**Background**
A systems integrator automates existing warehouses for mid-sized manufacturers. Its customers need a driverless pallet truck that fits the aisles and doors they already have. It has asked the maker, a lift-truck builder, for a laser-guided counterbalanced pallet stacker, about 60 a year. A warehouse hand must also be able to walk with it and drive it manually.

**Goals**
- Carry 1200 kg at a 600 mm load centre, and lift it 2800 mm within 25 s.
- Handle 1200 x 800 and 1200 x 1000 mm pallets.
- Drive at 1.5 m/s empty, and climb short 8% ramps laden.
- Stop within 10 mm of its mark.
- Work an eight-hour shift on one charge.
- Works cost of about 30,000 dollars.

**Constraints**
- Pass a 2.4 m high door with the forks down.
- At most 1.1 m wide and 3.2 m long with forks; turning radius at most 1.9 m.
- At most 2800 kg without load, for the customers' floors.
- Dry indoor floors, shared with people on foot.
- ISO 3691-4 for driverless trucks; ISO 3691-1 limits the forks' descent to 0.6 m/s if the lift drive fails.
- The tail stays common with the maker's base truck. That truck's rider platform hooks onto a 26 mm cross pin, 173 mm above the floor, which must lie bare in three 10 mm gaps: one central, and one centred 147 mm to each side.
- The maker has fabrication, machining, plastics, paint and assembly shops, and the trade's usual suppliers of castings, forgings, mouldings, hydraulics and electrics.

# The design

**Holding 1200 kg out in front**

The load decides the truck's weight, so I start there. The carriage face is 100 mm ahead of the load axle and the fork shank is 35 mm thick, so the load centre lies 735 mm ahead. The load tips with 1200 x 0.735 = 882 kg m. I want at least 1.4 times that holding the tail down.

The ballast is four slabs of 186 kg about 0.55 m behind the axle, a 170 kg bed under the battery, 149 kg of bars behind it and about 167 kg in the tail corners. With the cells, that makes about 1090 kg m. Chassis, drive and covers bring the ratio to roughly 1.8, an estimate still to be tested.

Cast iron ballast would need patterns, and at 7.2 against 7.85 kg/dm³ it takes 9% more room. At 60 trucks a year and this cost aim I use S235 plate and bar, cut to size and stacked on M16 rods. The same thinking picks the battery. Lithium cells would save weight that I would have to buy back as steel, so I take twelve lead-acid cells, 162 kg, which work as ballast too.

I budget 2200 kg for the truck, but the parts add up to nearer 2470 kg, to be confirmed on a scale. I use the heavier figure below: 3670 kg laden.

**2.8 m of lift through a 2.4 m door**

A single-stage mast needs uprights as long as the lift plus the carriage's roller spacing: 2800 + 342 = 3142 mm. That does not pass the door. Two stages do: the rams push the inner mast 1400 mm, and chains over sheaves double this at the forks.

Two 40 mm rams stand behind the inner uprights. They carry the inner mast once and everything on the chains twice: (137 + 2 x 1323) x 9.81 = 27.3 kN, or 109 bar. At 65 mm/s they take 9.8 L/min, which a 3 kW power pack of 10 L/min supplies. Each leaf chain carries 1323 x 9.81 / 2 = 6.5 kN and breaks at 49 kN.

The load presses each carriage roller with 11.8 kN x 742 / 342 / 2 = 12.8 kN. A welded-up inner upright could leave a seam in the roller track, so I buy a rolled I-section with 16 mm flanges, sawn and drilled. The outer uprights are S355 channel.

Mast and tyres give under load, so the forks droop. The mast therefore tilts on two trunnions, 2° forward and 3.3° back, and an inclinometer reads it. With the forks up and the mast forward, a payload centred 0.6 m above the forks lies 0.86 m ahead of the trunnions. It asks 11.8 kN x 0.86 m = 10.1 kN m of the tilt cylinder, which is rated for 15.

The forks are bought to ISO 2328 class 2A. They lie 140 to 240 mm from the middle, within the pockets of an 800 mm pallet face.

**One wheel that pulls, steers and brakes**

Driving the two load wheels would give plenty of grip, since they carry 3.1 t. It also takes two motors, gearboxes, brakes and inverters, and a castor at the tail. I choose one driven and steered wheel, 1295 mm behind the load axle. Turned to 90°, it swings the truck about the middle of the load axle.

An 8% ramp pulls with 3670 x 9.81 x 0.08 = 2.9 kN. Rolling resistance at 2% adds 0.7 kN. On the 115 mm wheel radius that is 414 N m, against a peak of 420 and a continuous 103. Ramps must be short. Level driving laden takes 83 N m.

Grip needs care. About 550 kg stay on the drive wheel laden, and 0.6 x 550 x 9.81 = 3.2 kN is less than the 3.6 kN asked. So the truck takes ramps with the load uphill. With the centre of gravity 0.5 m up, this moves about 110 kg onto the wheel and grip rises to 3.9 kN. The spring-applied brake gives 27 x 24 / 0.115 = 5.6 kN at the tyre, so with a load the tyre slips before the brake does.

Steering is hardest standing still and empty, with some 1225 kg on the wheel. Scrubbing the 65 mm contact line takes 0.6 x 12.0 kN x 65 / 4 mm = 117 N m. A 400 W servo through 40:1 and 5:1 gives 1.27 x 200 x 0.85 = 216 N m. A milled recess for the slewing ring and two dowels fix the gears' centres. The teeth leave 0.4 mm of play at a 135 mm radius, or 0.17°. That moves the tail 3 mm sideways in a metre, which the 10 mm stop can bear.

**People and burst hoses**

A scanner and two rubber safety edges guard the tail. A safety relay reads them, the stop buttons and both drive encoders. It drops two contactors in series, the brake and the valves. It trips above 1.65 m/s empty, 1 m/s laden and 0.3 m/s forks first.

Each lift barrel has a hose-burst valve screwed into its foot. One beam ties the two rams together, so a valve that shut tight before the other would leave its cylinder the whole load: 217 bar on a rating of 160. Mine keep a 1.5 mm orifice open: 0.7 x 1.77 mm² x 158 m/s = 11.7 L/min per ram, which lets the laden forks down at 0.31 m/s.

**Skins and handles for 60 a year**

The chassis is cut plate, welded and powder coated. Most plate edges stay square as cut, but those that a hand or shin can reach are ground round before painting. The middle cover and battery lid are folded sheet. The hood is ABS sheet bent hot over a form. Tiller head, shroud and neck are printed in PA12, which needs no tools. The belly switch's 3 mm collar lies in a 3.3 mm slot of the head, since a printed slot without end play could jam on it. The two cowl wings are the exception. Each combines an instrument recess, a screw well and a locating peg, and I mould them in two-part tools without slides. Sixty pairs a year barely carry those tools.

For the base truck's platform I weld the 26 mm pin between two lugs on the tail skirt. Knuckles on it leave the three gaps bare.

**Cables, assembly and service**

The main fuse sits beside the battery plug, so no unfused positive lead passes a plate. Most cable holes in the plates have grommets or glands. The leads to the mast run through a tunnel in the slabs, and the carriage's lead runs in a cable chain over a pulley beside the left sheave. The middle cover's leads end in one plug, opened with the cover raised 250 mm.

We build the chassis first, then load wheels, tail weights, tiller and drive. The mast is assembled on its own and lowered into split bearings. Slabs, power pack, battery, forks and covers follow. For service the lid lifts off and the battery is hoisted out by its tray.

**Against the brief**

- Lift height: met with nothing to spare, 2 x 1400 = 2800 mm at the rams' end. The top switch comes on 30 mm of fork travel earlier, so it may slow the lift there but not end it.
- Payload: rams, chains and tilt cylinder carry 1200 kg at 600 mm by calculation. The mast's strength, the load tyres under 1.56 t each and the stability at full height are to be tested.
- Lift time: met, 2800 / 130 = 21.5 s against 25.
- Pallets: both sizes met. The pockets of an 800 mm face run from 72 to 300 mm from the middle, and those of a 1000 mm face reach further out.
- Speed: narrowly missed on a worn tyre, to be tested on a new one. On a new tyre 3000 rpm through 24:1 gives 1.5 m/s with nothing to spare, on one worn to 220 mm 1.44. To reach 1.5 there the motor must turn at 3125 rpm, which its supplier must confirm. A relay that tripped at 1.5 too would hold the working speed slightly lower, so mine trips at 1.65 and leaves the drive 0.15 m/s of overshoot, which is to be measured. Stopping from there takes up to 1.65² / 1.5² = 1.21 times the way, so I set the scanner's stop field 21% longer than 1.5 m/s needs.
- Manual driving: to be tested. With the key on manual, the tiller drives and steers the truck, and brakes it when upright or fully down.
- 8% ramps: to be tested. Torque has 6 N m to spare, too little for a sure start on the slope: motor and inverter must give more before release. The bumper clears the ramp's foot by about 12 mm on new tyres. Its lower rail hangs 1.7 m behind the load axle and the drive wheel only 1.3 m, so the rail sinks by 1.3 times what the drive tyre loses. I allow 5 mm of wear, which means a new tyre at 220 mm, and an estimated 2 mm of squash: 1.3 x 7 = 9 mm, which leaves 3. That is why the rail hangs 42 mm above the floor; at 33 mm it would scrape on a worn tyre. The skirt, 26 mm up but only 0.19 m behind the drive wheel, then keeps 2.5 mm. The guide sensor on its deck looks down from 54 mm and is bought to read from 60.
- 10 mm stop: to be tested.
- Shift: to be tested. 80% of 5.0 kWh allows a mean of 500 W. Driving empty takes 2470 x 9.81 x 0.02 x 1.5 = 727 W at the wheel alone, so the customers' share of driving must be asked and the cells sized to it.
- Door: met, 2.11 m against 2.4 with the mast tilted forward.
- Width 0.99 m, length 2.88 m with the mast tilted back, turning radius 1.71 m: met, against 1.1, 3.2 and 1.9.
- Mass: about 2470 kg against 2800, met by estimate but over my own budget.
- Burst line: 0.31 m/s against 0.6 by calculation; to be tested with the rated load.
- ISO 3691-4: missed at the fork end, the rest to be tested. No safety sensor covers the fork end; when the truck drives forks first, only the 0.3 m/s limit protects people there. Safety scanners must watch that end too and stop the truck through the relay; where they can see past a carried pallet, and how they let the forks into one without stopping the truck, has to be worked out, and they add cost. The model below still lacks these scanners and can't be released without them.
- Common tail: not shown. Skirt, hood and cowl must be compared with the base truck's drawings.
- Platform pin: diameter, height and gaps are right by the drawing; to be tested with a platform, since the welds must stay out of the gaps.
- Cost: not costed; parts and hours must be priced before release. Plate ballast, lead-acid cells, a single drive and printed covers serve it.

Other weak spots are mine to watch. Some screw lengths are close. The cowl tools' shut-offs and inside corners need a toolmaker's eye.

design.py (build123d, millimetres) builds the pieces and their assembly, and ends with product, the parts list, where each made piece names the folder of its shop programs. Its other words: bodies: what moves as one, the first standing still; joins: how the copies of a body hold; joints: a tree, each at 0 in the pose drawn; stops: copies that meet at the end of a range; loops: pins that close a linkage; couples: gears, screws, belts and cables; followers: pushed along until they touch; rolls: how it runs on the floor; springs: their two ends; cables: drawn only; order: each copy with the way it comes from, and how far; show: about six seconds of the product at work; along: threaded on before the wire is fixed; carries: the load of its use; yearly: how many are made in a year; spec: the ratings, loads, sizes and flows of such a product; drives: what moves each axis; tools: tool points with their payload. Part 1 of 6:

FILE: design.py
"""Laser-guided counterbalanced pallet stacker, 1200 kg at 600 mm, 2800 mm of lift.

x runs from the load axle to the tiller, the forks point to -x, and -y is the left side.
A plate is drawn in the truck's own two coordinates of its plane, and its thickness runs along +Z.
"""
import math
from functools import cache

from build123d import *


# Stock sheet and plate
T2, T3, T5, T6, T10, T13, T16, T19 = 1.9, 3.04, 4.76, 6.35, 9.53, 12.7, 15.88, 19.05
T25, T32, T38, T76, T100 = 25.4, 31.75, 38.1, 76.2, 101.6
SEAT_FIT, PLASTIC_FIT = 0.012, 0.08  # interference of a bearing in its housing, and of a printed cap on its shaft
PITCH = {3: 0.5, 4: 0.7, 5: 0.8, 6: 1, 8: 1.25, 10: 1.5, 12: 1.75, 16: 2}  # ISO metric coarse
CLEAR = {3: 3.4, 4: 4.5, 5: 5.5, 6: 6.6, 8: 9, 10: 11, 12: 13.5, 16: 17.5}  # ISO 273 medium
X, Y, Z = Vector(1, 0, 0), Vector(0, 1, 0), Vector(0, 0, 1)

# Chassis
HALF = 385
RAIL_IN, WALL_IN, SKIRT_IN = HALF - T13, HALF - T5, HALF - T10
CHEEK_IN = RAIL_IN - T32
BELLY, SILL, RAIL_TOP, WALL_TOP = 46, 149, 198, 812
FLOOR_FRONT, FLOOR_TOP = 215, BELLY + T16
NOSE_X, CHEEK_REAR, CHEEK_SHOULDER, CHEEK_TOP = -44, 158, 531, 627
DECK_Z = RAIL_TOP - T6
BAY_FRONT, BAY_REAR, DOOR_FRONT = 787, 1118, 822  # battery bay
HOOD_BAY = BAY_REAR + T10
SKIRT_BOTTOM, SKIRT_TOP = 26, 247
TAIL_X, TAIL_R, CORNER_R, TAIL_ANGLE = 1488, 1100, 130, 14.5  # plan of skirt, hood and cowl
SEAM_FOOT, SEAM_HEAD = (1254, SKIRT_TOP), (1183, 823)  # slanted seam between side wall and hood
LIFT_SLOT = (1161, 710)
WEB_Y, WEB_REAR, TAIL_PORT_X = 215, 1430, 1452
CONSOLE_Z, CONSOLE_TOP = 770, 770 + T10
CABLE_PORTS = [(-315, 700), (315, 700)]  # signal left, power right
PORT_D, SMALL_PORT_D, GUSSET_PORT = 50, 30, (1162, 722)
GROMMET_GRIP = 0.4  # a grommet's waist is so much larger than its hole
CABLE_GLAND_D, CABLE_GLAND_X, CABLE_GLAND_PITCH = 20, 1156, 34  # they clamp the isolator's two leads in the console
PHASE_CLIP_BORE, PHASE_CLIP_T, PHASE_CLIP_REACH, PHASE_SPACER_L = 21.6, 2.5, 28, 30  # a clip holds the motor's phases where they start to swing
PHASE_CLIP_AT = Vector(HOOD_BAY + PHASE_SPACER_L + PHASE_CLIP_T + PHASE_CLIP_BORE / 2, 86, 720)
PHASE_CLIP_SCREW = (PHASE_CLIP_AT.Y, PHASE_CLIP_AT.Z + PHASE_CLIP_REACH)

# Load wheels
AXLE_Z, AXLE_D, BOSS_D = 90, 35, 55
TYRE_D, TYRE_W, HUB_D, WHEEL_Y = 180, 76, 156, 391
WHEEL_BEARING = (35, 72, 17)  # 6207
HUB_DISH, WHEEL_FLOAT, WHEEL_SHIM_T = 3, 0.3, 1  # the shims are picked to the welded gap
GUARD_Y, GUARD_REAR, GUARD_TOP, GUARD_R, GUARD_FOOT = 473, 125, 210, 95, 48
AXLE_CAP_D, AXLE_CAP_T, AXLE_LOCK_R = 68, 6, 26
CAP_HOLE_D, CAP_HOLE_R = 6, 23  # a pin spanner turns the axle to its lock screw
BRACE_Z, BRACE_EDGE, BRACE_BEVEL = 86, [(266, 8), (152, 80)], 7

# Counterweights
SLABS, SLAB_HALF, SLAB_FRONT = 4, 360, 290
SLAB_TOP = FLOOR_TOP + SLABS * T76
SLAB_RODS = [(x, y) for x in (325, 610) for y in (-300, 300)]
TUNNEL_HALF, TUNNEL_REAR = 70, 570
BED_TOP = FLOOR_TOP + T100
BED_RODS = [(1075, -250), (1075, 250)]
REAR_WEIGHTS, REAR_WEIGHT_W, REAR_WEIGHT_H, REAR_WEIGHT_L = 4, 75, 100, 640  # bars stacked behind the battery
REAR_WEIGHT_TOP = BED_TOP + REAR_WEIGHTS * REAR_WEIGHT_H
TAIL_FLOOR_Z = BELLY + 10
TAIL_FLOOR_TOP = TAIL_FLOOR_Z + T16
TAIL_LAYERS, TAIL_RODS = 3, [(1180, 290), (1340, 290)]

# Battery: twelve 2 PzS cells to IEC 60254-2
CELLS, CELL_L, CELL_W, CELL_H, POST_X, POST_H = 12, 198, 47, 545, 60, 22
BATTERY_X, TRAY_H = 915, 570
TRAY_L, TRAY_W = CELL_L + 2, CELLS * (CELL_W + 0.5) + 2
TRAY_FLOOR_L, TRAY_FLOOR_W = 238, 594  # it stands between bulkhead, rear weights and two stops, and is hoisted out between the cables
TRAY_STOP_L, TRAY_STOP_W, TRAY_STOP_PITCH = 140, 50, 80
TRAY_STOP_Y = (TRAY_FLOOR_W + TRAY_STOP_W) / 2 + 2
TRAY_SCREWS = [(BATTERY_X + x * TRAY_STOP_PITCH / 2, y * TRAY_STOP_Y) for y in (-1, 1) for x in (-1, 1)]
CELL_Z = BED_TOP + T6

# Drive unit
STEER_X = 1295
DRIVE_D, DRIVE_W, RIM_D = 230, 75, 190
DRIVE_Z = DRIVE_D / 2
RIM_WEB, WHEEL_BOLT_R = (-10, 6), 40
HELICAL_RATIO, BEVEL_RATIO, LAYSHAFT_Y = 4, 6, 75
SLEW_Z, SLEW_H, SLEW_BORE, SLEW_RACE, SLEW_D = 265, 28, 115, 178, 240
SLEW_INNER_R, SLEW_OUTER_R, SLEW_BOLTS = 69.5, 108.5, 12
SLEW_TOP, PILOT_H, PILOT_D = SLEW_Z + SLEW_H, 2, SLEW_D + 0.05  # the outer ring sits in a milled recess
PLATE_Z, DRIVE_BORE = SLEW_TOP - PILOT_H, SLEW_RACE + 8
PLATE_TOP = PLATE_Z + T19
MODULE, GEAR_TEETH, PINION_TEETH, BACKLASH = 3, 90, 18, 0.2
GEAR_HUB, GEAR_FACE, GEAR_BORE = 32, 25, 110
MOTOR_Z, MOTOR_H, MOTOR_BOLT_R = SLEW_TOP + GEAR_HUB + GEAR_FACE, 230, 92
BRAKE_Z, BRAKE_H, BRAKE_BOLT_R = MOTOR_Z + MOTOR_H, 55, 66
PINION_Y = -MODULE * (GEAR_TEETH + PINION_TEETH) / 2
PINION_Z, PINION_FACE, PINION_H, PINION_BORE, KEY_W = SLEW_TOP + GEAR_HUB - 2, 29, 43, 22, 6
HAT_H, HAT_HALF, HAT_FOOT, HAT_W, HAT_SCREW_X = 66, 96, 132, 100, 120
REDUCER_Z, REDUCER_H, REDUCER_RATIO, REDUCER_BOLT_R, SERVO_BOLT_R = PLATE_TOP + HAT_H, 95, 40, 50, 35
SERVO_Z, SERVO_H = REDUCER_Z + REDUCER_H, 135
HOME_Y, HOME_Z, HOME_TARGET_R = 164, MOTOR_Z + 10, 115  # the switch sees a screw's head across 2 mm, set by its nuts
STEER_STOP, DOG_R, DOG_ANGLE, DOG_D = 95, 122.5, 76, 12  # the controller steers to 90; the dog stands behind a tooth that never meshes

# Mast, drawn upright; it leans back by TILT about the trunnions
PIVOT_X, PIVOT_Z, TILT, TILT_FORWARD, TILT_BACK = 26, 675, 1.3, 2, 3.3
JOURNAL_D, BUSH_D, BLOCK_L, BLOCK_W, CAP_H, CAP_SCREW_X = 40, 48, 108, 32, 36, 39
MAST_X, MAST_DEPTH, MAST_WALL, UPRIGHT_L = 7, 110, 16, 1840  # a roller presses a flange with 14.6 kN and 780 MPa at full height
MAST_REAR, TRACK = MAST_X + MAST_DEPTH / 2, MAST_DEPTH - 2 * MAST_WALL
OUTER_Y, OUTER_FLANGE, OUTER_Z = 315, 42, 76  # the channel's web is as thick as its flanges
INNER_Y, INNER_FLANGE, INNER_WEB, INNER_ROOT_R, INNER_L = 240, 30, 10, 2, 1850  # rolled I-section for masts, calibrated to a track of 78 +0.8
STROKE, RAISED = 1400, 200  # the forks travel twice as far
UNDERRUN, OVERRUN = 20, 25  # the rams end the travel: the carriage is then so far from its own stops, which leaves room to set the chains
INNER_Z = 86 + RAISED
# Rollers are sold at 77.7, 78.1 and 78.5, and are picked to the measured track for 0.3 to 0.7 of play
ROLLER_D, ROLLER_BORE, ROLLER_W, SIDE_PLAY, SHIM_T = 77.7, 40, 27, 0.5, 1.5  # shims move from one side of a roller to the other to set the side play
STUB_D, SPIGOT_D, SPIGOT_L = 52, 24, 9  # the spigot is plug-welded from the far side of the web
SPIGOT_PLAY = 0.3
CARRIAGE_SPIGOT_D, CARRIAGE_SPIGOT_L = 40, 13  # welded in its hole from behind the bracket
TRUNNION_SPIGOT_D, TRUNNION_SPIGOT_L, JOURNAL_PLAY, TRUNNION_SHIM_T = 25, 12, 0.25, 2  # the shims are picked for 0.5 of end float
ROLLER_RING, ROLLER_CLIP_T, ROLLER_GROOVE_D, ROLLER_GROOVE_W = 18, 1.75, 37.5, 1.85  # the inner ring's width, and DIN 471, 40 mm
ROLLER_ROOM = SHIM_T + ROLLER_W + SIDE_PLAY
STUB_BOSS = OUTER_Y - MAST_WALL - INNER_Y - INNER_WEB / 2 - ROLLER_ROOM
TOP_ROLLER_Z, FOOT_ROLLER_Z = 1865, INNER_Z + 36
RAM_X, RAM_Y, RAM_D, BARREL_D, BARREL_L = 93, 235, 40, 56, 1680
FOOT_TOP = OUTER_Z + T38
WRAP_Z, WRAP_H, WRAP_REAR, WRAP_EDGE, WRAP_R = 1590, 307, 174, 197, 30
TIE_REAR, TIE_FRONT, LOW_TIE_Z, HIGH_TIE_Z = WRAP_REAR - T10, 130, 1620, 1852
BARREL_LUG_Y = 283
BELT_Z, BELT_H, BELT_REAR = 553, 76, 140
HEAD_Z, HEAD_HALF, HEAD_REAR = 1891 + RAISED, 262, 120
RAM_SHIM_T = 2  # picked so that both rams bear on the head beam when they are home
STOP_BAR, STOP_BAR_X, STOP_BAR_Y, STOP_SCREW_XS = 20, (50, 118), 195, (78, 106)  # under the head beam, behind the rollers' track
CHAIN_Y, CHAIN_R, CHAIN_D = 155, 52, 12
SHEAVE_X, SHEAVE_Z, SHEAVE_W, SHEAVE_BEARING = 60, HEAD_Z - 66, 26, (25, 52, 20.6)
PIN_D, CLEVIS_GAP, WELD_PLAY = 25, 28, 0.5  # end float between welded plates
PIN_GRIP = CLEVIS_GAP + 2 * T10
FLAG_D, KEEPER_DROP, PIN_PROUD = 40, 24, T5 + 4  # a sheave pin is held by its flag and one screw, on the side toward the mast's middle
PULLEY_BORE, PULLEY_L, PULLEY_W, DRAG_D, DRAG_END_H = 16, 45, 28, 16, 30  # the cable chain runs over a pulley on the left pin
DRAG_Y, DRAG_REACH = PIN_GRIP / 2 + PIN_PROUD + PULLEY_L - PULLEY_W / 2 - CHAIN_Y, 18
DRAG_ENDS, LOAD_SENSOR_AT = [(SHEAVE_X + s * CHAIN_R, DRAG_Y) for s in (1, -1)], (-76, DRAG_Y)  # on the anchor tie and on the carriage
ANCHOR_TAIL, ANCHOR_L, ANCHOR_HEAD = 83, 140, 34
TILT_EYE, TILT_BASE = (160, 145), (510, 145)
LIDAR_X, LIDAR_Z, LIDAR_D = 222, HIGH_TIE_Z + T32 + T6, 120
LIDAR_PORT_X, LIDAR_SOCKET_L = LIDAR_X - 37, 25
LIDAR_SCREWS = [(x, y) for x in (-32, 32) for y in (-32, 32)]
SHELF_SCREWS = [(146, -40), (146, 40)]
LAMP_X, LAMP_Z, LAMP_D, LAMP_TIER, LAMP_RING = 217, 1725, 50, 41, 4
LAMP_SCREWS = [(TIE_REAR, y, LOW_TIE_Z + T32 / 2) for y in (-24, 24)]
ENCODER_AT, WIRE_EYE_H, TOP_SWITCH_AT, TOP_SWITCH_H = (97, -72), 14, (97, 90), 26
WIRE_X, NOZZLE_H = MAST_REAR + 11, 84  # the wire runs to the inner tie: 60 mm of its 2000 are out with the mast down, 1460 at full lift
TILT_SENSOR_AT, PALLET_SENSOR_AT, SENSOR_REACH = (144, 88), (92, 70), 26  # on the mast foot
SENSOR_POST_W, SENSOR_POST_L, SENSOR_POST_H = 30, 70, 40
INNER_TIE_H, SWITCH_LEAD = 60, 15  # the inner tie comes before the top switch so far short of the rams' end
INNER_TIE_TOP = LOW_TIE_Z + T32 + TOP_SWITCH_H / 2 + SWITCH_LEAD - (STROKE - RAISED)
WIRE_EYE_Z = INNER_TIE_TOP - 18
CABLE_TIE_ZS, CLIMB_ANGLE = (750, 1100, 1450), -115  # two grey cables climb in the corner between the left upright and its barrel

# Carriage and forks to ISO 2328 class 2A: 407 high, lip 16 x 13 with a flank of 20 degrees, notches of 16, the fork's underside 76 below the carriage
FORK_DROP, FORK_GROUND = 76, 15  # lowered, the forks are so far off the floor
BAR_Z, CARRIAGE_H, BAR_H, BAR_T = FORK_GROUND + FORK_DROP + 2 * RAISED, 407, 80, 32
LIP_W, LIP_H, LIP_ANGLE, LIP_ROOT_R = 16, 13, 20, 1.5
LIP_FOOT = LIP_W + LIP_H * math.tan(math.radians(LIP_ANGLE))
BAR_FRONT, CARRIAGE_HALF = -100, 345
BAR_HALF, BAR_TOP = CARRIAGE_HALF - T13, BAR_Z + CARRIAGE_H
NOTCH_W, NOTCH_DEPTH, NOTCH_PITCH, NOTCHES = 16, 10, 47.5, 13
BRACKET_Y, BRACKET_Z, BRACKET_TOP = 204, INNER_Z + RAISED + UNDERRUN, BAR_TOP + 42
HORN_X, HORN_TOP = MAST_REAR - 4, HEAD_Z - STOP_BAR - OVERRUN - (STROKE - RAISED)  # the bracket's horn passes the head beam, but not its stop
CARRIAGE_ROLLERS = (BRACKET_Z + 42, BRACKET_TOP - 50)
CHAIN_LUG_Z = BAR_Z + 170
CARRIAGE_SHELF_TOP = BAR_Z + BAR_H + T6
STOP_WASHERS = (BAR_Z + 186, BAR_Z + 361)
FORK_Y, FORK_L, FORK_T, FORK_TIP_T, FORK_TAPER, FORK_NOSE = 4 * NOTCH_PITCH, 1000, 35, 12, 420, (110, 22)
FORK_W, HOOK, HOOK_W, HOOK_T, SHANK_RISE, HOOK_PLAY = 100, 32, 90, 26, 48, 0.6
LATCH_D, LATCH_KNOB_D, LATCH_KNOB_H = 15, 24, 36

# Covers
RED_FRONT, RED_REAR, RED_SHOULDER, RED_RIDGE, RED_TOP = 280, BAY_FRONT - 2, 680, 455, 765
RED_SCREWS = [(769, 270), (769, 651)]
RED_FOOT_SCREWS = [(262, -300), (262, 300)]
RED_SLOPE = math.degrees(math.atan2(RED_TOP - RED_SHOULDER, RED_RIDGE - RED_FRONT))
VENTS, VENT_AT, VENT_L, VENT_W, VENT_PITCH = 8, (369, 403), 154, 7, 23.5
STOP_BUTTONS, AERIALS = [(125, -335), (125, 335)], [(150, -175), (150, 15)]  # along the slope, and y
PANEL_BUTTONS = [(475, -335), (475, -295), *[(485 + 45 * k, 320) for k in range(5)]]
PANEL_HOLE = 22.5  # for 22 mm devices to IEC 60947-5-1
DISPLAY_AT, DISPLAY_CUT = (560, 90), (128, 178)
DISPLAY_SCREWS = [(x, y) for x in (-73, 73) for y in (-80, 80)]
LID_TOP, LID_EDGE, LID_REAR = 859, 16, 1121
LID_TRAY_AT, LID_TRAY = (1052, 0), (92, 220)
LID_RIB_XS = (BAY_FRONT + T6 + 0.7, BAY_REAR - 13)
DOOR_SCREWS = [(360, 520), (360, 770)]  # within an arm's reach from the top
HOOD_STOP_ZS, DOOR_STOP_ZS = (400, 640), (300, 700)
HOOD_T, HOOD_RIM = 4, 645
HOOD_KNEE, HOOD_ELBOW = (1286, 805), (1378, HOOD_RIM)
HOOD_SCREW_Y, HOOD_SCREW_Z = 200, 281
HOOD_TAB_AT, HOOD_TAB_W, HOOD_TAB_H = (1220, 349), 50, 27  # under the cowl
COWL_WALL, COWL_DRAFT, COWL_FRONT, COWL_BAND, SHELF_Z = 2.8, 0.6, LID_REAR + 1, 35, 685
COWL_RIDGE = [(COWL_FRONT, 863), (1300, 836), (1379, SHELF_Z)]
COWL_SCREW, NECK_SCREWS = (1250, 327), [(1165, -70), (1165, 70)]
COWL_PEG, COWL_PEG_D = (1160, 328), 30  # it stands in the console and keeps the wing from turning
ISOLATOR_AT, KEY_AT, METER_AT = (1222, 226), (1205, 280), (1214, -244)
DASH_POCKETS = {-1: ((METER_AT[0], -METER_AT[1]), (72, 72, 35), 3), 1: ((1218, 246), (84, 108, 14), 6)}  # left and right: centre; length, width and corner; depth
SHROUD_HALF, SHROUD_TOP, SHROUD_SCREW, LUG_Y = 142, 887, (1385, 845), 125
ARM_PIVOT, SEAM_W, SEAM_DEPTH = (1445, 824), 2, 1.2  # where a rider's side arm pivots
SHROUD_SEAM = [(1446, HOOD_RIM), (1449, 826), (1474, 854, 10), (TAIL_X + 20, 854)]  # round the knee pad

# Bumper
ARM_FRONT, ARM_REAR, ARM_FOOT, ARM_Z, ARM_TOP, RAIL_H = 1218, 1543, 33, 42, 165, 36  # the lower rail clears the foot of an 8% ramp with the drive tyre worn by 5 and squashed by 2
BUMPER_SCREWS = [(1269, 147), (1236, 96), (1269, 49)]
LOWER_DECK, BUMPER_TAB_AT, BUMPER_TAB_W = ARM_Z + RAIL_H, (1520, 187), 40
BOW_ANGLE, BOW_R, EDGE_DEPTH, EDGE_GROOVES = 32, 680, 42, (8, 17)
KNUCKLE_X, KNUCKLE_Z, KNUCKLE_D, KNUCKLE_HALF = 1520, 173, 46, 223
PLATFORM_EDGE, PLATFORM_BEVEL = [(1543, 262), (1448, 328)], 11
SCANNER_X, GUIDE_X, BUMPER_PORT_Z = 1615, 1600, 105
DECK_PORT_D, UPPER_PORT_X, LOWER_PORT_X = 12, SCANNER_X - 48, GUIDE_X + 35
SCANNER_SCREWS = [(x, y) for x in (-31, 31) for y in (-31, 31)]

# Tiller
SWIVEL_H, SWIVEL_D, SWIVEL_BEARING = 85, 96, (25, 47, 12)  # 6005
SWIVEL_TOP = CONSOLE_TOP + SWIVEL_H
SWIVEL_BOLT_R, STOP_R, STOP_D, SWIVEL = 38, 38, 12, 90
STOP_ANGLE = SWIVEL + 2 * math.degrees(math.asin(STOP_D / 2 / STOP_R))
DISC_D, DISC_Z, DISC_TOP, DISC_SCREW_Z = 112, 877, 900, 894
HINGE_X, HINGE_Z, HINGE_D, EAR_R, EAR_GAP = 1283, 950, 16, 46, 61.2
STEM_X, STEM_Z, STEM_TOP, STEM_W, STEM_DEPTH, STEM_WALL = 1319, 972, 1137, 50, 44, 3
HEEL = Vector(STEM_X + STEM_DEPTH / 2 - HINGE_X, STEM_Z - HINGE_Z)  # lands on the disc when the tiller is down
TILLER_DOWN = math.degrees(math.atan2(HEEL.Y, HEEL.X) + math.asin((HINGE_Z - DISC_TOP) / HEEL.length))
# The spring gives 0.116 N m a degree: 5.2 N m upright and 12.1 at 60 degrees, where the tiller's weight asks 7 on an 8% grade
COIL_R, COIL_WIRE, COILS, COIL_PITCH, COIL_LEGS, COIL_PRELOAD = 19, 5, 8, 5.4, (28, 44), 45
STEM_BUSH_D, STEM_BUSH_L = 18, 5
SPRING_PEG, EAR_PEG = [(-COIL_R - COIL_WIRE / 2 - 4, z) for z in (20, -36)]
# The lug's cam lets the switch close only in the drive zone: upright or down, it forces both contacts open and the truck brakes
CAM_R, CAM_DIP, CAM_RAMP, DRIVE_ZONE = 32, 3.5, 12, (15, 60)
TILLER_SWITCH_H, TILLER_SWITCH_SCREWS = 11, [(-6, 13), (6, 13)]
TAPPET_Y, TAPPET_D, TAPPET_H, TAPPET_RANGE = 26.5, 6, HINGE_Z - CAM_R - DISC_TOP, (-1, CAM_DIP + 0.5)  # the switch's roller plunger
HINGE_COVER_Z, HINGE_COVER_WALL, HINGE_COVER_SILL, HINGE_COVER_CREASE = 886, 2.8, 905, 918
HEAD_LEAN, GRIP_V, GRIP_D, SPINE_HALF, THUMB_W = 12, 233, 30, 36, 25
LOOP_HALF = 174  # the head is 378 wide to fit the printer
HEAD_SCREWS = [(-112, 118), (112, 118), (0, 16)]
HEAD_BUTTONS = [(-95, 148), (-65, 148), (65, 148), (95, 148), (0, 165)]  # lift, lower, lower, lift, horn

# Electrics and hydraulics: centre, then width, height and depth
PANEL_X = BAY_FRONT - T6
PANEL_SCREWS = [(y, z) for y in (-270, 270) for z in (412, 730)]
PANEL_UNITS = {"Navigation computer": ((-165, 660), (190, 120, 60)), "Radio": ((15, 675), (80, 90, 30)), "Converter": ((175, 670), (130, 90, 40)),
               "Safety relay": ((15, 520), (90, 100, 90)), "Pump controller": ((175, 505), (140, 110, 60))}
ALARM_PORT_X, ALARM_Y = HOOD_BAY + 17, -150  # in the wheel well, which is open to the floor
HOOD_UNITS = {"Traction inverter": ((235, 560), (140, 170, 70)), "Main contactor": ((70, 480), (60, 70, 50)), "Control fuse": ((70, 610), (40, 80, 35)),
              "Steering driver": ((-150, 560), (90, 140, 50)), "Junction box": ((-283, 600), (140, 80, 40)), "Voice alarm": ((ALARM_Y, 170), (80, 80, 45)),
              "Steering fuse": ((-66, 600), (36, 50, 25)), "Second contactor": ((-34, 480), (60, 70, 50))}
SOCKETS, SOCKET_PITCH, SOCKET_D, SOCKET_H = 8, 17, 15, 12  # M12 to IEC 61076-2-101, a row above and a row below the junction box
PLUG_AT, PLUG_SIZE = (10, 725), (70, 110, 34)
FUSE_AT, FUSE_SIZE = (170, 725), (40, 80, 35)  # in the battery bay, next to the plug: no lead passes a plate before it
COVER_PLUG_AT, COVER_PLUG_SIZE, SERVICE_LOOP = (-342, 590), (36, 70, 40), 160
EAR_T, EAR_REACH = 3, 8
BOARD_AT, BOARD_SIZE, BOARD_T, STANDOFF_H = (-165, 500), (160, 100), 1.6, 10  # Eurocard
BOARD_HOLES = [(x, y) for x in (-74, 74) for y in (-44, 44)]
BOARD_PLUGS = {"computer": (-20, 42), "drives": (50, 42), "buttons": (15, 42), "supply": (-55, 42),
               "mast": (50, -42), "height": (20, -42), "pressure": (2, -42), "valves": (-15, -42), "safety": (-50, -42)}
PACK_X, PACK_Z, PACK_AXIS = 480, SLAB_TOP + T10, 96
PACK_SCREWS = [(x, y) for x in (-75, 75) for y in (-95, 95)]


# ---------------------------------------------------------------- sketch and feature helpers

def polar(r, degrees):
    return r * math.cos(math.radians(degrees)), r * math.sin(math.radians(degrees))


def circle_of(r, count, start=0):
    return [polar(r, start + 360 * k / count) for k in range(count)]


def both(half):
    """A whole outline from its half on the +x side."""
    return [*half, *[(-p[0], *p[1:]) for p in reversed(half)]]


def both_y(half):
    """A whole outline from its half on the +y side."""
    return [*half, *[(p[0], -p[1], *p[2:]) for p in reversed(half)]]


def contour(points, closed=True):
    """Lines through (x, y) points; a point (x, y, r) is a corner rounded to r."""
    spots, corners = [Vector(*p[:2]) for p in points], []
    for k, (p, here) in enumerate(zip(points, spots)):
        if len(p) < 3:
            corners.append((here, None, here))
            continue
        back, ahead = (spots[k - 1] - here).normalized(), (spots[(k + 1) % len(spots)] - here).normalized()
        half = math.radians(back.get_angle(ahead)) / 2
        reach = p[2] / math.tan(half)
        corners.append((here + back * reach, here + (back + ahead).normalized() * (p[2] / math.sin(half) - p[2]), here + ahead * reach))
    edges = []
    for k, (start, middle, end) in enumerate(corners):
        if middle is not None:
            edges.append(Edge.make_three_point_arc(start, middle, end))
        following = corners[(k + 1) % len(corners)][0]
        if (closed or k + 1 < len(corners)) and (following - end).length > 1e-4:
            edges.append(Edge.make_line(end, following))
    return Wire(edges)


def outline(points):
    """The face inside a contour, looking up."""
    face = Face(contour(points))
    return face if face.normal_at().Z > 0 else -face


def beside(path, distance):
    """The path that runs at a distance to the left of an open path."""
    ways = [(Vector(*b[:2]) - Vector(*a[:2])).normalized() for a, b in zip(path, path[1:])]
    moved = []
    for p, before, after in zip(path, [ways[0], *ways], [*ways, ways[-1]]):
        spot = Vector(*p[:2]) + Z.cross(before + after) * (distance / (1 + before.dot(after)))
        moved.append((spot.X, spot.Y, *[r - math.copysign(1, before.cross(after).Z) * distance for r in p[2:]]))
    return moved


def strip(path, thickness):
    """The section of a bent sheet that lies to the left of the path."""
    return outline([*path, *reversed(beside(path, thickness))])


def block(x, y, z, mode=Mode.ADD):
    """A box between two values on each axis."""
    add(Solid.make_box(x[1] - x[0], y[1] - y[0], z[1] - z[0], Plane((x[0], y[0], z[0]))), mode=mode)


def pegs(d, starts, way, length, mode=Mode.ADD):
    add([Solid.make_cylinder(d / 2, length, Plane(start, z_dir=way)) for start in starts], mode=mode)


def holes(d, starts, way=Z, depth=200):
    pegs(d, starts, way, depth, Mode.SUBTRACT)


def tapped(d, starts, way, depth):
    """Blind threads, drilled three pitches deeper."""
    holes(d, starts, way, depth)
    holes(round(d - PITCH[d], 1), starts, way, depth + 3 * PITCH[d])


def at_z(points, z):
    return [(*p, z) for p in points]


def flat(points, thickness, bores=()):
    """A cut plate: its outline, and (diameter, centres) of the holes through it."""
    with BuildPart() as part:
        extrude(outline(points), thickness)
        for d, centres in bores:
            holes(d, centres)
    return part.part


def rectangle(x, y, r=0):
    return [(*p, r) if r else p for p in ((x[0], y[0]), (x[1], y[0]), (x[1], y[1]), (x[0], y[1]))]


def spun(profile):
    """A turned body from its (radius, z) half section."""
    return Solid.revolve(Plane.XZ * outline(profile), 360, Axis.Z)


def sleeve(bore, d, length, lead=0.3):
    """Half section of a ring with broken edges."""
    a, b = bore / 2, d / 2
    return [(a + lead, 0), (b - lead, 0), (b, lead), (b, length - lead), (b - lead, length), (a + lead, length), (a, length - lead), (a, lead)]


def turned(profile):
    with BuildPart() as part:
        add(spun(profile))
    return part.part


def teeth(count):
    """Involute spur teeth of 20 degrees, the first centred on +x."""
    pitch_r = MODULE * count / 2
    base_r, root_r, tip_r = pitch_r * math.cos(math.radians(20)), pitch_r - 1.25 * MODULE, pitch_r + MODULE
    involute = lambda r: math.tan(a := math.acos(min(base_r / r, 1))) - a
    half = lambda r: math.degrees((math.pi * MODULE / 2 - BACKLASH) / (2 * pitch_r) + involute(pitch_r) - involute(r))
    start_r = max(base_r, root_r)
    radii, edges = [start_r + (tip_r - start_r) * k / 4 for k in range(5)], []
    for k in range(count):
        mid, step = 360 * k / count, 360 / count
        rising, falling = [Vector(polar(r, mid - half(r))) for r in radii], [Vector(polar(r, mid + half(r))) for r in reversed(radii)]
        foot, toe = polar(root_r, mid - half(start_r)), polar(root_r, mid + half(start_r))
        if start_r > root_r:
            edges += [Edge.make_line(foot, rising[0]), Edge.make_line(falling[-1], toe)]
        edges += [Edge.make_spline(rising), Edge.make_three_point_arc(rising[-1], polar(tip_r, mid), falling[0]), Edge.make_spline(falling),
                  Edge.make_three_point_arc(toe, polar(root_r, mid + step / 2), polar(root_r, mid + step - half(start_r)))]
    return Face(Wire(edges))


def tail(front, inset=0):
    """The plan of the tail from x = front on the left side round to the right side."""
    a = math.radians(TAIL_ANGLE)
    peak = TAIL_X + TAIL_R * (1 / math.cos(a) - 1)
    corner = peak - HALF * math.tan(a)
    return beside([(front, -HALF), (corner, -HALF, CORNER_R), (peak, 0, TAIL_R), (corner, HALF, CORNER_R), (front, HALF)], inset)


def on_tail(y, inset=0):
    """The point of the tail's large arc at y, and the way that it faces."""
    way = Vector(polar(1, math.degrees(math.asin(y / (TAIL_R - inset)))))
    return Vector(TAIL_X - TAIL_R, 0) + way * (TAIL_R - inset), way


def across(points, y=(-HALF - 20, HALF + 20)):
    """A side outline (x, z) drawn through the truck's width."""
    return Solid.extrude(Plane.XZ.offset(-y[1]) * outline(points), (0, y[0] - y[1], 0))


def bevel(edge, thickness, size):
    """Both sides of a plate are ground back at 45 degrees along a straight edge; the metal lies to its left."""
    a, b = Vector(edge[0]), Vector(edge[1])
    way = (b - a).normalized()
    plane = Plane(a - way * 60, x_dir=Z.cross(way), z_dir=way)
    for z, up in ((0, -1), (thickness, 1)):
        add(Solid.extrude(plane * outline([(-1, z - up * (size + 1)), (size + 1, z + up), (-1, z + up)]), b - a + way * 120), mode=Mode.SUBTRACT)


# ---------------------------------------------------------------- chassis weldment

@cache
def make_side_rail():
    return flat([(NOSE_X, BELLY, 20), (BAY_REAR, BELLY), (BAY_REAR, SILL), (DOOR_FRONT, SILL), (DOOR_FRONT, RAIL_TOP), (105, RAIL_TOP),
                 (75, GUARD_TOP + 5, 30), (2, GUARD_TOP + 5), (NOSE_X, 130, 30)], T13, [(BOSS_D + 0.5, [(0, AXLE_Z)])])


@cache
def make_cheek():
    return flat([(NOSE_X, BELLY, 20), (CHEEK_REAR, BELLY), (CHEEK_REAR, CHEEK_SHOULDER), (83, CHEEK_TOP), (-32, CHEEK_TOP), (-15, 258, 20),
                 (7, 224, 8), (NOSE_X, 130, 30)], T32, [(BOSS_D + 0.5, [(0, AXLE_Z)])])


BOSS_L, BOSS_COLLAR = T13 + T32, 6
AXLE_BOSS = [(AXLE_D / 2 + 1, -BOSS_COLLAR), (34, -BOSS_COLLAR), (34, 0), (BOSS_D / 2, 0), (BOSS_D / 2, BOSS_L - 1), (BOSS_D / 2 - 1, BOSS_L), (AXLE_D / 2 + 1, BOSS_L),
             (AXLE_D / 2, BOSS_L - 1), (AXLE_D / 2, 1 - BOSS_COLLAR)]


@cache
def make_axle_boss():
    return turned(AXLE_BOSS)


@cache
def make_floor_plate():
    return flat(rectangle((FLOOR_FRONT, BAY_REAR), (-RAIL_IN, RAIL_IN)), T16, [(16, SLAB_RODS + BED_RODS)])


@cache
def make_cross_plate():
    return flat(both([(215, 400, 40), (215, DECK_Z), (CHEEK_IN, DECK_Z), (CHEEK_IN, CHEEK_SHOULDER)]), T13)


@cache
def make_front_deck():
    return flat(rectangle((CHEEK_REAR, SLAB_FRONT - 3), (110, RAIL_IN)), T6, [(6, RED_FOOT_SCREWS[1:])])


def ears(centre, size):
    """The two fixing holes of an electric unit."""
    return [(centre[0] + s * (size[0] / 2 + EAR_REACH), centre[1]) for s in (-1, 1)]


@cache
def make_front_bulkhead():
    return flat(both([(RAIL_IN, FLOOR_TOP), (RAIL_IN, RAIL_TOP), (WALL_IN, RAIL_TOP), (WALL_IN, LID_TOP - T2 - 15), (WALL_IN - 15, LID_TOP - T2)]), T6,
                [(PORT_D, CABLE_PORTS), (6, PANEL_SCREWS), (4, ears(COVER_PLUG_AT, COVER_PLUG_SIZE))])


@cache
def make_rear_bulkhead():
    fixings = [p for unit in [*HOOD_UNITS.values(), (PLUG_AT, PLUG_SIZE), (FUSE_AT, FUSE_SIZE)] for p in ears(*unit)]
    return flat(both([(SKIRT_IN, BELLY), (SKIRT_IN, SKIRT_TOP), (WALL_IN, SKIRT_TOP), (WALL_IN, WALL_TOP), (340, 845)]), T10,
                [(PORT_D, CABLE_PORTS), (6, [*DOOR_SCREWS, PHASE_CLIP_SCREW]), (5, fixings)])


QUARTER = [(BAY_REAR, SKIRT_TOP), SEAM_FOOT, SEAM_HEAD, (COWL_FRONT, 833), (COWL_FRONT, WALL_TOP)]


def wall(points):
    """A side plate with the slot for a crane hook."""
    with BuildPart() as part:
        with BuildSketch():
            add(outline(points))
            with Locations(LIFT_SLOT):
                SlotOverall(44, 26, rotation=90, mode=Mode.SUBTRACT)
        extrude(amount=T5)
    return part.part


@cache
def make_side_wall():
    return wall([(BAY_FRONT, RAIL_TOP), (DOOR_FRONT, RAIL_TOP), (DOOR_FRONT, SILL), (BAY_REAR, SILL), *QUARTER, (BAY_FRONT, WALL_TOP)])


@cache
def make_quarter_panel():
    return wall([*QUARTER, (BAY_REAR, WALL_TOP)])


@cache
def make_door_post():
    return flat(rectangle((BAY_FRONT, DOOR_FRONT), (RAIL_TOP, WALL_TOP)), T5)


@cache
def make_cover_stop():
    """Welded behind a seam: the free edge of the hood or the door bears on it."""
    return flat(rectangle((-25, 25), (-20, 20), 5), T3)


@cache
def make_skirt():
    with BuildPart() as part:
        extrude(Plane.XY.offset(SKIRT_BOTTOM) * strip(tail(BAY_REAR), T10), SKIRT_TOP - SKIRT_BOTTOM)
        add(across([(BAY_REAR, BELLY), (HOOD_BAY, BELLY), (1158, SKIRT_BOTTOM), (BAY_REAR, SKIRT_BOTTOM)]), mode=Mode.SUBTRACT)
        holes(10, [(x, -HALF, z) for x, z in BUMPER_SCREWS], Y, 2 * HALF)
        holes(SMALL_PORT_D, [(TAIL_X + 1, 0, BUMPER_PORT_Z)], -X, 15)
    return part.part


WEB_END = on_tail(WEB_Y + T13, T10)[0].X


@cache
def make_drive_web():
    return flat([(HOOD_BAY, BELLY), (WEB_END, BELLY), (WEB_END, SKIRT_TOP), (WEB_REAR, PLATE_Z), (HOOD_BAY, PLATE_Z)], T13)


HAT_SCREWS = [(x, PINION_Y + y) for x in (-HAT_SCREW_X, HAT_SCREW_X) for y in (-30, 30)]
HAT_DOWELS, DOWEL_D = both([(HAT_SCREW_X, PINION_Y)]), 10
HOME_SCREWS = [(-12, HOME_Y + 24), (12, HOME_Y + 24)]


def drive_blank():
    """Its tongue holds the bumper's cables clear of the ring gear."""
    half, rear, port = WEB_Y + T13 / 2, WEB_REAR - STEER_X, TAIL_PORT_X - STEER_X
    return flat(both_y([(HOOD_BAY - STEER_X, half), (rear, half), (rear, 40, 8), (port + 27, 40, 15)]), T19, [(SMALL_PORT_D, [(port, 0)]), (DRIVE_BORE, [(0, 0)])])


@cache
def make_drive_plate():
    """The recess and the two dowels fix the steering gears' centres."""
    with BuildPart() as part:
        add(drive_blank())
        holes(PILOT_D, [(0, 0)], Z, PILOT_H)
        holes(CLEAR[8], circle_of(SLEW_OUTER_R, SLEW_BOLTS, 15))
        holes(8, HAT_SCREWS)
        holes(DOWEL_D, at_z(HAT_DOWELS, T19), -Z, 13)
        holes(6, HOME_SCREWS)
        holes(DECK_PORT_D, [(ALARM_PORT_X - STEER_X, ALARM_Y)])
    return part.part


@cache
def make_steering_stop():
    """The ring gear's dog meets its face y = 0."""
    return flat(rectangle((-5, 15), (0, 24), 2), T13)


def tail_pocket(gap, thickness, bore):
    """A plate that fills the corner between drive web, bulkhead and skirt."""
    with BuildPart() as part:
        with BuildSketch():
            add(outline(tail(HOOD_BAY + gap, T10 + gap)))
            add(outline(rectangle((0, TAIL_X), (-HALF, WEB_Y + T13 + gap))), mode=Mode.SUBTRACT)
        extrude(amount=thickness)
        holes(bore, TAIL_RODS)
    return part.part


@cache
def make_tail_floor():
    return tail_pocket(0, T16, 16)


SENSOR_SCREWS = [(0, -42), (0, 42)]
CONSOLE_PORTS = [(x - 11, y) for x, y in (KEY_AT, METER_AT)]
CABLE_GLANDS = [(CABLE_GLAND_X, ISOLATOR_AT[1] + s * CABLE_GLAND_PITCH / 2) for s in (-1, 1)]
ISOLATOR_SCREWS = [(ISOLATOR_AT[0] + x, ISOLATOR_AT[1]) for x in (-36, 36)]


@cache
def make_console():
    swivel = lambda points: [(STEER_X + x, y) for x, y in points]
    return flat(both_y([(HOOD_BAY, 360), (1272, 360, 10), (1272, LUG_Y, 10), (1405, LUG_Y)]), T10,
                [(42, swivel([(0, 0)])), (CLEAR[8], swivel(circle_of(SWIVEL_BOLT_R, 4, 45))), (4, swivel(SENSOR_SCREWS)), (5, ISOLATOR_SCREWS),
                 (6, both_y([COWL_SCREW, HOOD_TAB_AT])), (COWL_PEG_D + 0.5, both_y([COWL_PEG])), (5.5, NECK_SCREWS), (SMALL_PORT_D, CONSOLE_PORTS),
                 (CABLE_GLAND_D + 0.5, CABLE_GLANDS)])


@cache
def make_console_gusset():
    return flat([(HOOD_BAY, 660), (HOOD_BAY + 20, 660), (1380, CONSOLE_Z - 15), (1380, CONSOLE_Z), (HOOD_BAY, CONSOLE_Z)], T10, [(PORT_D, [GUSSET_PORT])])


LUG_W, LUG_T = 30, 20


def lug(length, hole_at, width=LUG_W):
    """A length of flat bar with an M8 thread, for a cover's screw."""
    with BuildPart() as part:
        block((hole_at - length, hole_at), (-width / 2, width / 2), (-LUG_T, 0))
        holes(8, [(0, 0, 0)], -Z)
    return part.part


@cache
def make_cover_lug():
    return lug(36, BAY_FRONT - RED_SCREWS[0][0])


@cache
def make_hood_lug():
    return lug(80, 14, 20)


@cache
def make_shroud_lug():
    return lug(80, SHROUD_SCREW[1] - CONSOLE_TOP)


@cache
def make_tilt_base_lug():
    x, z = TILT_BASE
    return flat([(x - 45, FLOOR_TOP), (x + 52, FLOOR_TOP), (x + 28, z + 28, 28), (x - 28, z + 28, 28)], T10, [(PIN_D, [TILT_BASE])])


def bearing_block(height):
    """Half of the trunnion's split housing; the split lies on x = 0."""
    with BuildPart() as part:
        block((-height, 0), (-BLOCK_L / 2, BLOCK_L / 2), (0, BLOCK_W))
        holes(BUSH_D, [(0, 0, 0)])
    return part.part


BLOCK_SCREWS = [(0, y, BLOCK_W / 2) for y in (-CAP_SCREW_X, CAP_SCREW_X)]


@cache
def make_trunnion_saddle():
    with BuildPart() as part:
        add(bearing_block(PIVOT_Z - CHEEK_TOP))
        tapped(12, BLOCK_SCREWS, -X, 23)
    return part.part


@cache
def make_trunnion_cap():
    with BuildPart() as part:
        add(bearing_block(CAP_H))
        holes(CLEAR[12], BLOCK_SCREWS, -X)
        holes(6, [(0, 0, BLOCK_W / 2)], -X)  # grease nipple
    return part.part


GUARD_PATH = [(GUARD_REAR, GUARD_FOOT), (GUARD_REAR, GUARD_TOP, GUARD_R), (-4, GUARD_TOP)]


@cache
def make_wheel_guard():
    with BuildPart() as part:
        extrude(strip(GUARD_PATH, T6), GUARD_Y - HALF)
    return part.part


@cache
def make_guard_plate(bore=AXLE_D):
    """Its hole and the boss are bored in line after welding."""
    return flat([*GUARD_PATH, (-20, 168), (-46, 95, 40), (-28, GUARD_FOOT + 3, 25)], T10,
                [(bore, [(0, AXLE_Z)]), (8, [(0, AXLE_Z - AXLE_LOCK_R)])])


def brace_blank():
    return flat([(GUARD_REAR, 0), (BRACE_EDGE[0][0], 0), BRACE_EDGE[0], (*BRACE_EDGE[1], 15), (GUARD_REAR, BRACE_EDGE[1][1])], T76)


@cache
def make_guard_brace():
    with BuildPart() as part:
        add(brace_blank())
        bevel(BRACE_EDGE, T76, BRACE_BEVEL)
    return part.part


# ---------------------------------------------------------------- load wheels

def wheel_hub():
    seat, rim, inner = (WHEEL_BEARING[1] - SEAT_FIT) / 2, HUB_D / 2, HUB_DISH + WHEEL_BEARING[2]
    half = [(seat - 4, inner), (seat, inner), (seat, HUB_DISH + 0.5), (seat + 0.5, HUB_DISH), (rim - 12, HUB_DISH), (rim - 9, 0), (rim - 1, 0), (rim, 1)]
    return [*half, *[(r, TYRE_W - z) for r, z in reversed(half)]]


LOAD_HUB = wheel_hub()
AXLE_L = GUARD_Y + T10 - CHEEK_IN - 1
LOAD_AXLE = [(0, -AXLE_L), (AXLE_D / 2 - 1, -AXLE_L), (AXLE_D / 2 - 0.01, 1 - AXLE_L), (AXLE_D / 2 - 0.01, 0), (AXLE_CAP_D / 2, 0),
             (AXLE_CAP_D / 2, AXLE_CAP_T - 1), (AXLE_CAP_D / 2 - 1, AXLE_CAP_T), (0, AXLE_CAP_T)]

WHEEL_SPACER = sleeve(AXLE_D + 0.3, 43, WHEEL_Y + HUB_DISH - HALF - WHEEL_FLOAT - WHEEL_SHIM_T)
BEARING_SPACER = sleeve(AXLE_D + 0.3, 43, TYRE_W - 2 * (HUB_DISH + WHEEL_BEARING[2]))


@cache
def make_load_hub():
    return turned(LOAD_HUB)


def tyre(bore, d, width):
    bond = bore / 2 + 0.025
    return turned([(bond, 0), (d / 2, 0, 5), (d / 2, width, 5), (bond, width)])


@cache
def make_load_tyre():
    return tyre(HUB_D, TYRE_D, TYRE_W)


@cache
def make_load_axle():
    with BuildPart() as part:
        add(spun(LOAD_AXLE))
        holes(CLEAR[8], [(0, -AXLE_LOCK_R, 0)])
        holes(CAP_HOLE_D, circle_of(CAP_HOLE_R, 4)[:3])
        tapped(10, [(0, 0, AXLE_CAP_T)], -Z, 19)  # for the puller, plugged in service
    return part.part


@cache
def make_wheel_spacer():
    return turned(WHEEL_SPACER)


@cache
def make_bearing_spacer():
    return turned(BEARING_SPACER)


@cache
def shim_ring(shaft, thickness):
    return turned(rectangle((shaft / 2 + 0.1, shaft / 2 + 5), (0, thickness)))


@cache
def race(size, outer):
    """One ring of a sealed ball bearing."""
    bore, d, width = size
    split = bore + 0.32 * (d - bore)
    return turned(sleeve(split + 0.2, d, width) if outer else sleeve(bore, split, width))


# ---------------------------------------------------------------- counterweights and battery

@cache
def make_counterweight():
    return flat(both_y([(TUNNEL_REAR, TUNNEL_HALF, 20), (SLAB_FRONT, TUNNEL_HALF), (SLAB_FRONT, SLAB_HALF, 15), (BAY_FRONT - 10, SLAB_HALF, 15)]), T76,
                [(CLEAR[16], SLAB_RODS)])


@cache
def make_battery_bed():
    with BuildPart() as part:
        extrude(outline(rectangle((BAY_FRONT + 16, BAY_REAR - 10), (-SLAB_HALF + 10, SLAB_HALF - 10), 15)), T100)
        holes(CLEAR[16], BED_RODS)
        tapped(12, at_z(TRAY_SCREWS, T100), -Z, 23)
    return part.part


@cache
def make_tail_weight():
    return tail_pocket(10, T100, CLEAR[16])


@cache
def make_rear_weight():
    return flat(rectangle((-REAR_WEIGHT_W / 2, REAR_WEIGHT_W / 2), (-REAR_WEIGHT_L / 2, REAR_WEIGHT_L / 2)), REAR_WEIGHT_H, [(CLEAR[16], [(0, y) for _, y in BED_RODS])])


@cache
def make_tray_floor():
    return flat(rectangle((-TRAY_FLOOR_L / 2, TRAY_FLOOR_L / 2), (-TRAY_FLOOR_W / 2, TRAY_FLOOR_W / 2), 10), T6)


@cache
def make_tray_stop():
    return flat(rectangle((-TRAY_STOP_L / 2, TRAY_STOP_L / 2), (-TRAY_STOP_W / 2, TRAY_STOP_W / 2), 8), T19, [(CLEAR[12], both([(TRAY_STOP_PITCH / 2, 0)]))])


@cache
def make_tray_side():
    return flat(rectangle((-TRAY_W / 2, TRAY_W / 2), (0, TRAY_H)), T5)


@cache
def make_tray_end():
    return flat(both([(TRAY_L / 2 + T5, 0), (TRAY_L / 2 + T5, TRAY_H), (35, TRAY_H + 55, 15)]), T5, [(30, [(0, TRAY_H + 20)])])


@cache
def make_cell():
    with BuildPart() as part:
        extrude(outline(rectangle((-CELL_L / 2, CELL_L / 2), (-CELL_W / 2, CELL_W / 2), 4)), CELL_H)
        pegs(26, [(-POST_X, 0, CELL_H), (POST_X, 0, CELL_H)], Z, POST_H)  # bolted terminals
        pegs(34, [(0, 0, CELL_H)], Z, 16)  # filler cap
    return part.part


# ---------------------------------------------------------------- drive unit; teeth and bearings inside bought units are left off

GEARBOX_TOP = SLEW_Z + 10
SLEW_INNER = circle_of(SLEW_INNER_R, SLEW_BOLTS, 15)
SLEW_OUTER = circle_of(SLEW_OUTER_R, SLEW_BOLTS, 15)
MOTOR_BOLTS = circle_of(MOTOR_BOLT_R, 4, 45)
BRAKE_BOLTS = circle_of(BRAKE_BOLT_R, 3, 90)
WHEEL_BOLTS = circle_of(WHEEL_BOLT_R, 5, 90)
REDUCER_BOLTS, SERVO_BOLTS = circle_of(REDUCER_BOLT_R, 4, 45), circle_of(SERVO_BOLT_R, 4, 45)
SPEED_SENSOR_SCREWS = [(-36, 0), (36, 0)]
STAGE_Z, STAGE_H = 237, 10  # the helical stage


@cache
def make_gearbox_housing():
    with BuildPart() as part:
        add(across([(-85, DRIVE_Z - 85, 84), (85, DRIVE_Z - 85, 84), (85, DRIVE_Z + 40, 60), (55, 236), (-55, 236), (-85, DRIVE_Z + 40, 60)], (45, 115)))
        with BuildSketch(Plane.XY.offset(233)):
            Circle(92)
            with Locations((0, LAYSHAFT_Y)):
                Circle(67)
        extrude(amount=27)
        pegs(165, [(0, 0, 260)], Z, SLEW_Z - 260)
        pegs(SLEW_BORE - 0.04, [(0, 0, SLEW_Z)], Z, GEARBOX_TOP - SLEW_Z)
        pegs(140, [(0, 115, DRIVE_Z)], Y, 8)  # bearing cover, its screws and the oil plug
        pegs(13, [(x, 123, DRIVE_Z + z) for x, z in circle_of(58, 6)], Y, 5)
        pegs(20, [(0, 115, 210)], Y, 8)
        holes(150, [(0, 58, DRIVE_Z)], Y, 46)  # oil room
        holes(50.1, [(0, 45, DRIVE_Z)], Y, 68)
        holes(24.1, [(0, LAYSHAFT_Y, 180)], Z, 75)
        holes(124, [(0, LAYSHAFT_Y, STAGE_Z - 0.5)], Z, STAGE_H + 1)
        holes(30.1, [(0, 0, STAGE_Z - 0.5)])
        holes(8, at_z(SLEW_INNER, SLEW_Z), -Z, 16.5)
    return part.part


def keyed(d, z, length, mode=Mode.ADD):
    """A shaft end, or its socket, with a driving flat."""
    shaft = Solid.make_cylinder(d / 2, length, Plane((0, 0, z)))
    add(shaft - Solid.make_box(d, d, length, Plane((0.4 * d, -d / 2, z))), mode=mode)


@cache
def make_gearbox_input():
    with BuildPart() as part:
        pegs(30, [(0, 0, STAGE_Z)], Z, 93)
        keyed(20, MOTOR_Z - 48, 30, Mode.SUBTRACT)
    return part.part


@cache
def make_gearbox_layshaft():
    return turned([(0, 165), (9, 165), (12, 180), (12, STAGE_Z), (59.7, STAGE_Z), (59.7, STAGE_Z + STAGE_H), (12, STAGE_Z + STAGE_H), (12, 254.5), (0, 254.5)])


@cache
def make_gearbox_output():
    with BuildPart() as part:
        face = RIM_WEB[1]
        add(spun([(0, face - 10), (24.98, face - 10), (24.98, face), (55, face), (55, face + 18), (32, face + 18), (32, 44.8), (25, 44.8), (25, 87.3),
                  (72, 87.3), (72, 103.8), (25, 103.8), (25, 112), (0, 112)]))
        holes(12, at_z(WHEEL_BOLTS, face), Z, 18)
    return part.part


DRIVE_RIM = [(25, RIM_WEB[0] + 1), (26, RIM_WEB[0]), (78, RIM_WEB[0]), (82, -DRIVE_W / 2), (RIM_D / 2 - 1, -DRIVE_W / 2), (RIM_D / 2, 1 - DRIVE_W / 2),
             (RIM_D / 2, DRIVE_W / 2 - 1), (RIM_D / 2 - 1, DRIVE_W / 2), (82, DRIVE_W / 2), (78, RIM_WEB[1]), (26, RIM_WEB[1]), (25, RIM_WEB[1] - 1)]


@cache
def make_drive_rim():
    with BuildPart() as part:
        add(spun(DRIVE_RIM))
        holes(CLEAR[12], at_z(WHEEL_BOLTS, RIM_WEB[0]))
    return part.part


@cache
def make_drive_tyre():
    return tyre(RIM_D, DRIVE_D, DRIVE_W)


@cache
def make_slewing_inner_ring():
    with BuildPart() as part:
        add(spun(sleeve(SLEW_BORE, SLEW_RACE - 0.1, SLEW_H, 1)))
        holes(CLEAR[8], SLEW_INNER)
    return part.part


@cache
def make_slewing_outer_ring():
    with BuildPart() as part:
        add(spun(sleeve(SLEW_RACE, SLEW_D, SLEW_H, 1)))
        holes(8, SLEW_OUTER)
    return part.part


GEAR_TOP = GEAR_HUB + GEAR_FACE
GEAR_TIP_R, PINION_TIP_R = MODULE * (GEAR_TEETH / 2 + 1), MODULE * (PINION_TEETH / 2 + 1)
RING_GEAR = [(GEAR_BORE / 2, -4), (SLEW_BORE / 2 - 0.5, -4), (SLEW_BORE / 2 - 0.04, -3.5), (SLEW_BORE / 2 - 0.04, 0), (84, 0), (84, GEAR_HUB), (GEAR_TIP_R, GEAR_HUB),
             (GEAR_TIP_R, GEAR_TOP), (GEAR_BORE / 2 + 1, GEAR_TOP), (GEAR_BORE / 2, GEAR_TOP - 1)]
PINION = [(PINION_BORE / 2 + 0.5, 0), (PINION_TIP_R, 0), (PINION_TIP_R, PINION_FACE), (22, PINION_FACE), (22, PINION_H - 0.5), (21.5, PINION_H),
          (PINION_BORE / 2 + 0.5, PINION_H), (PINION_BORE / 2, PINION_H - 0.5), (PINION_BORE / 2, 0.5)]
KEYWAY_TO, KEY_TOP, GRUB_Z = PINION_BORE / 2 + 2.8, PINION_BORE / 2 + 2.5, (PINION_FACE + PINION_H) / 2  # key 6 x 6 to DIN 6885


@cache
def make_ring_gear():
    with BuildPart() as part:
        add(spun([(min(r, 120), z) for r, z in RING_GEAR]))
        extrude(Plane.XY.offset(GEAR_HUB) * (teeth(GEAR_TEETH) - Face(Wire.make_circle(100))), GEAR_FACE, dir=Z)
        holes(CLEAR[8], SLEW_INNER)
        holes(8, at_z(MOTOR_BOLTS, GEAR_HUB))
        holes(16, [(0, HOME_TARGET_R, GEAR_HUB)])
        holes(DOG_D, [polar(DOG_R, DOG_ANGLE)])
    return part.part


@cache
def make_pinion():
    with BuildPart() as part:
        extrude(teeth(PINION_TEETH), PINION_FACE, dir=Z)
        pegs(44, [(0, 0, 0)], Z, PINION_H)
        add(spun([(r + 1 if r == PINION_TIP_R else r, z) for r, z in PINION]), mode=Mode.INTERSECT)
        block((0, KEYWAY_TO), (-KEY_W / 2, KEY_W / 2), (0, PINION_H), Mode.SUBTRACT)
        holes(6, [(0, 0, GRUB_Z)], X)
    return part.part


@cache
def make_pinion_key():
    with BuildPart() as part:
        block((KEY_TOP - KEY_W, KEY_TOP), (-KEY_W / 2, KEY_W / 2), (5, PINION_H - 2))
    return part.part


TERMINAL_Z = 195


@cache
def make_traction_stator():
    with BuildPart() as part:
        add(spun([(GEAR_BORE / 2 - 0.02, -5), (GEAR_BORE / 2 - 0.02, 0), (60, 0), (60, 9), (78, 9), (78, 0), (102, 0), (102, 14), (78, 14), (78, 30), (80, 30),
                  (80, MOTOR_H - 25), (76, MOTOR_H - 25), (76, MOTOR_H), (12.55, MOTOR_H), (12.55, MOTOR_H - 20), (45.5, MOTOR_H - 20), (45.5, 25), (12.55, 25), (12.55, -5)]))
        for angle in range(0, 360, 30):  # cooling ribs
            add(Rot(0, 0, angle) * Solid.make_box(6, 4, 140, Plane((78, -2, 34))))
        block((70, 104), (-40, 40), (TERMINAL_Z - 18, TERMINAL_Z + 18))  # terminal box
        holes(CLEAR[8], MOTOR_BOLTS, Z, 14)
        holes(6, at_z(BRAKE_BOLTS, MOTOR_H), -Z, 14)
    return part.part


@cache
def make_traction_rotor():
    with BuildPart() as part:
        add(spun([(0, -18), (12.5, -18), (12.5, 25.2), (45, 25.2), (45, MOTOR_H - 20.2), (12.5, MOTOR_H - 20.2), (12.5, MOTOR_H), (0, MOTOR_H)]))
        keyed(20, -48, 30)
        keyed(20, MOTOR_H, 20)
        pegs(10, [(0, 0, MOTOR_H + 20)], Z, BRAKE_H - 20)
        keyed(10, MOTOR_H + BRAKE_H, 20)
    return part.part


@cache
def make_brake_magnet():
    with BuildPart() as part:
        add(spun([(25, 0), (75, 0), (75, BRAKE_H), (12, BRAKE_H), (12, 21), (25, 21), (25, 14), (59, 14), (59, 5), (25, 5)]))
        holes(CLEAR[6], BRAKE_BOLTS)
        holes(4, at_z(SPEED_SENSOR_SCREWS, BRAKE_H), -Z, 10)
    return part.part


@cache
def make_brake_disc():
    with BuildPart() as part:
        add(spun([(0, 1), (20, 1), (20, 5.2), (58, 5.2), (58, 13.8), (20, 13.8), (20, 19), (0, 19)]))
        keyed(20, 0, 20, Mode.SUBTRACT)
    return part.part


def shaft_sensor(d, height, bore, depth, screws):
    """The case of a hollow-shaft sensor, on a two-eared foot; its hub turns in the bore."""
    with BuildPart() as part:
        Cylinder(d / 2, height, align=(Align.CENTER, Align.CENTER, Align.MIN))
        with BuildSketch():
            SlotCenterPoint((0, 0), screws[1], 12)
        extrude(amount=EAR_T)
        holes(bore, [(0, 0)], Z, depth)
        holes(CLEAR[4], screws)
    return part.part


ENCODER_H, ENCODER_HUB_D, ENCODER_HUB_H = 30, 18, 26


@cache
def make_speed_encoder():
    return shaft_sensor(58, ENCODER_H, ENCODER_HUB_D + 0.1, ENCODER_HUB_H + 0.1, SPEED_SENSOR_SCREWS)


@cache
def make_encoder_hub():
    with BuildPart() as part:
        pegs(ENCODER_HUB_D, [(0, 0, 0)], Z, ENCODER_HUB_H)
        keyed(10, 0, 20, Mode.SUBTRACT)
    return part.part


HAT_PATH = both([(HAT_FOOT + 3, T6), (HAT_HALF, T6, 7), (HAT_HALF, HAT_H, 7 + T6)])
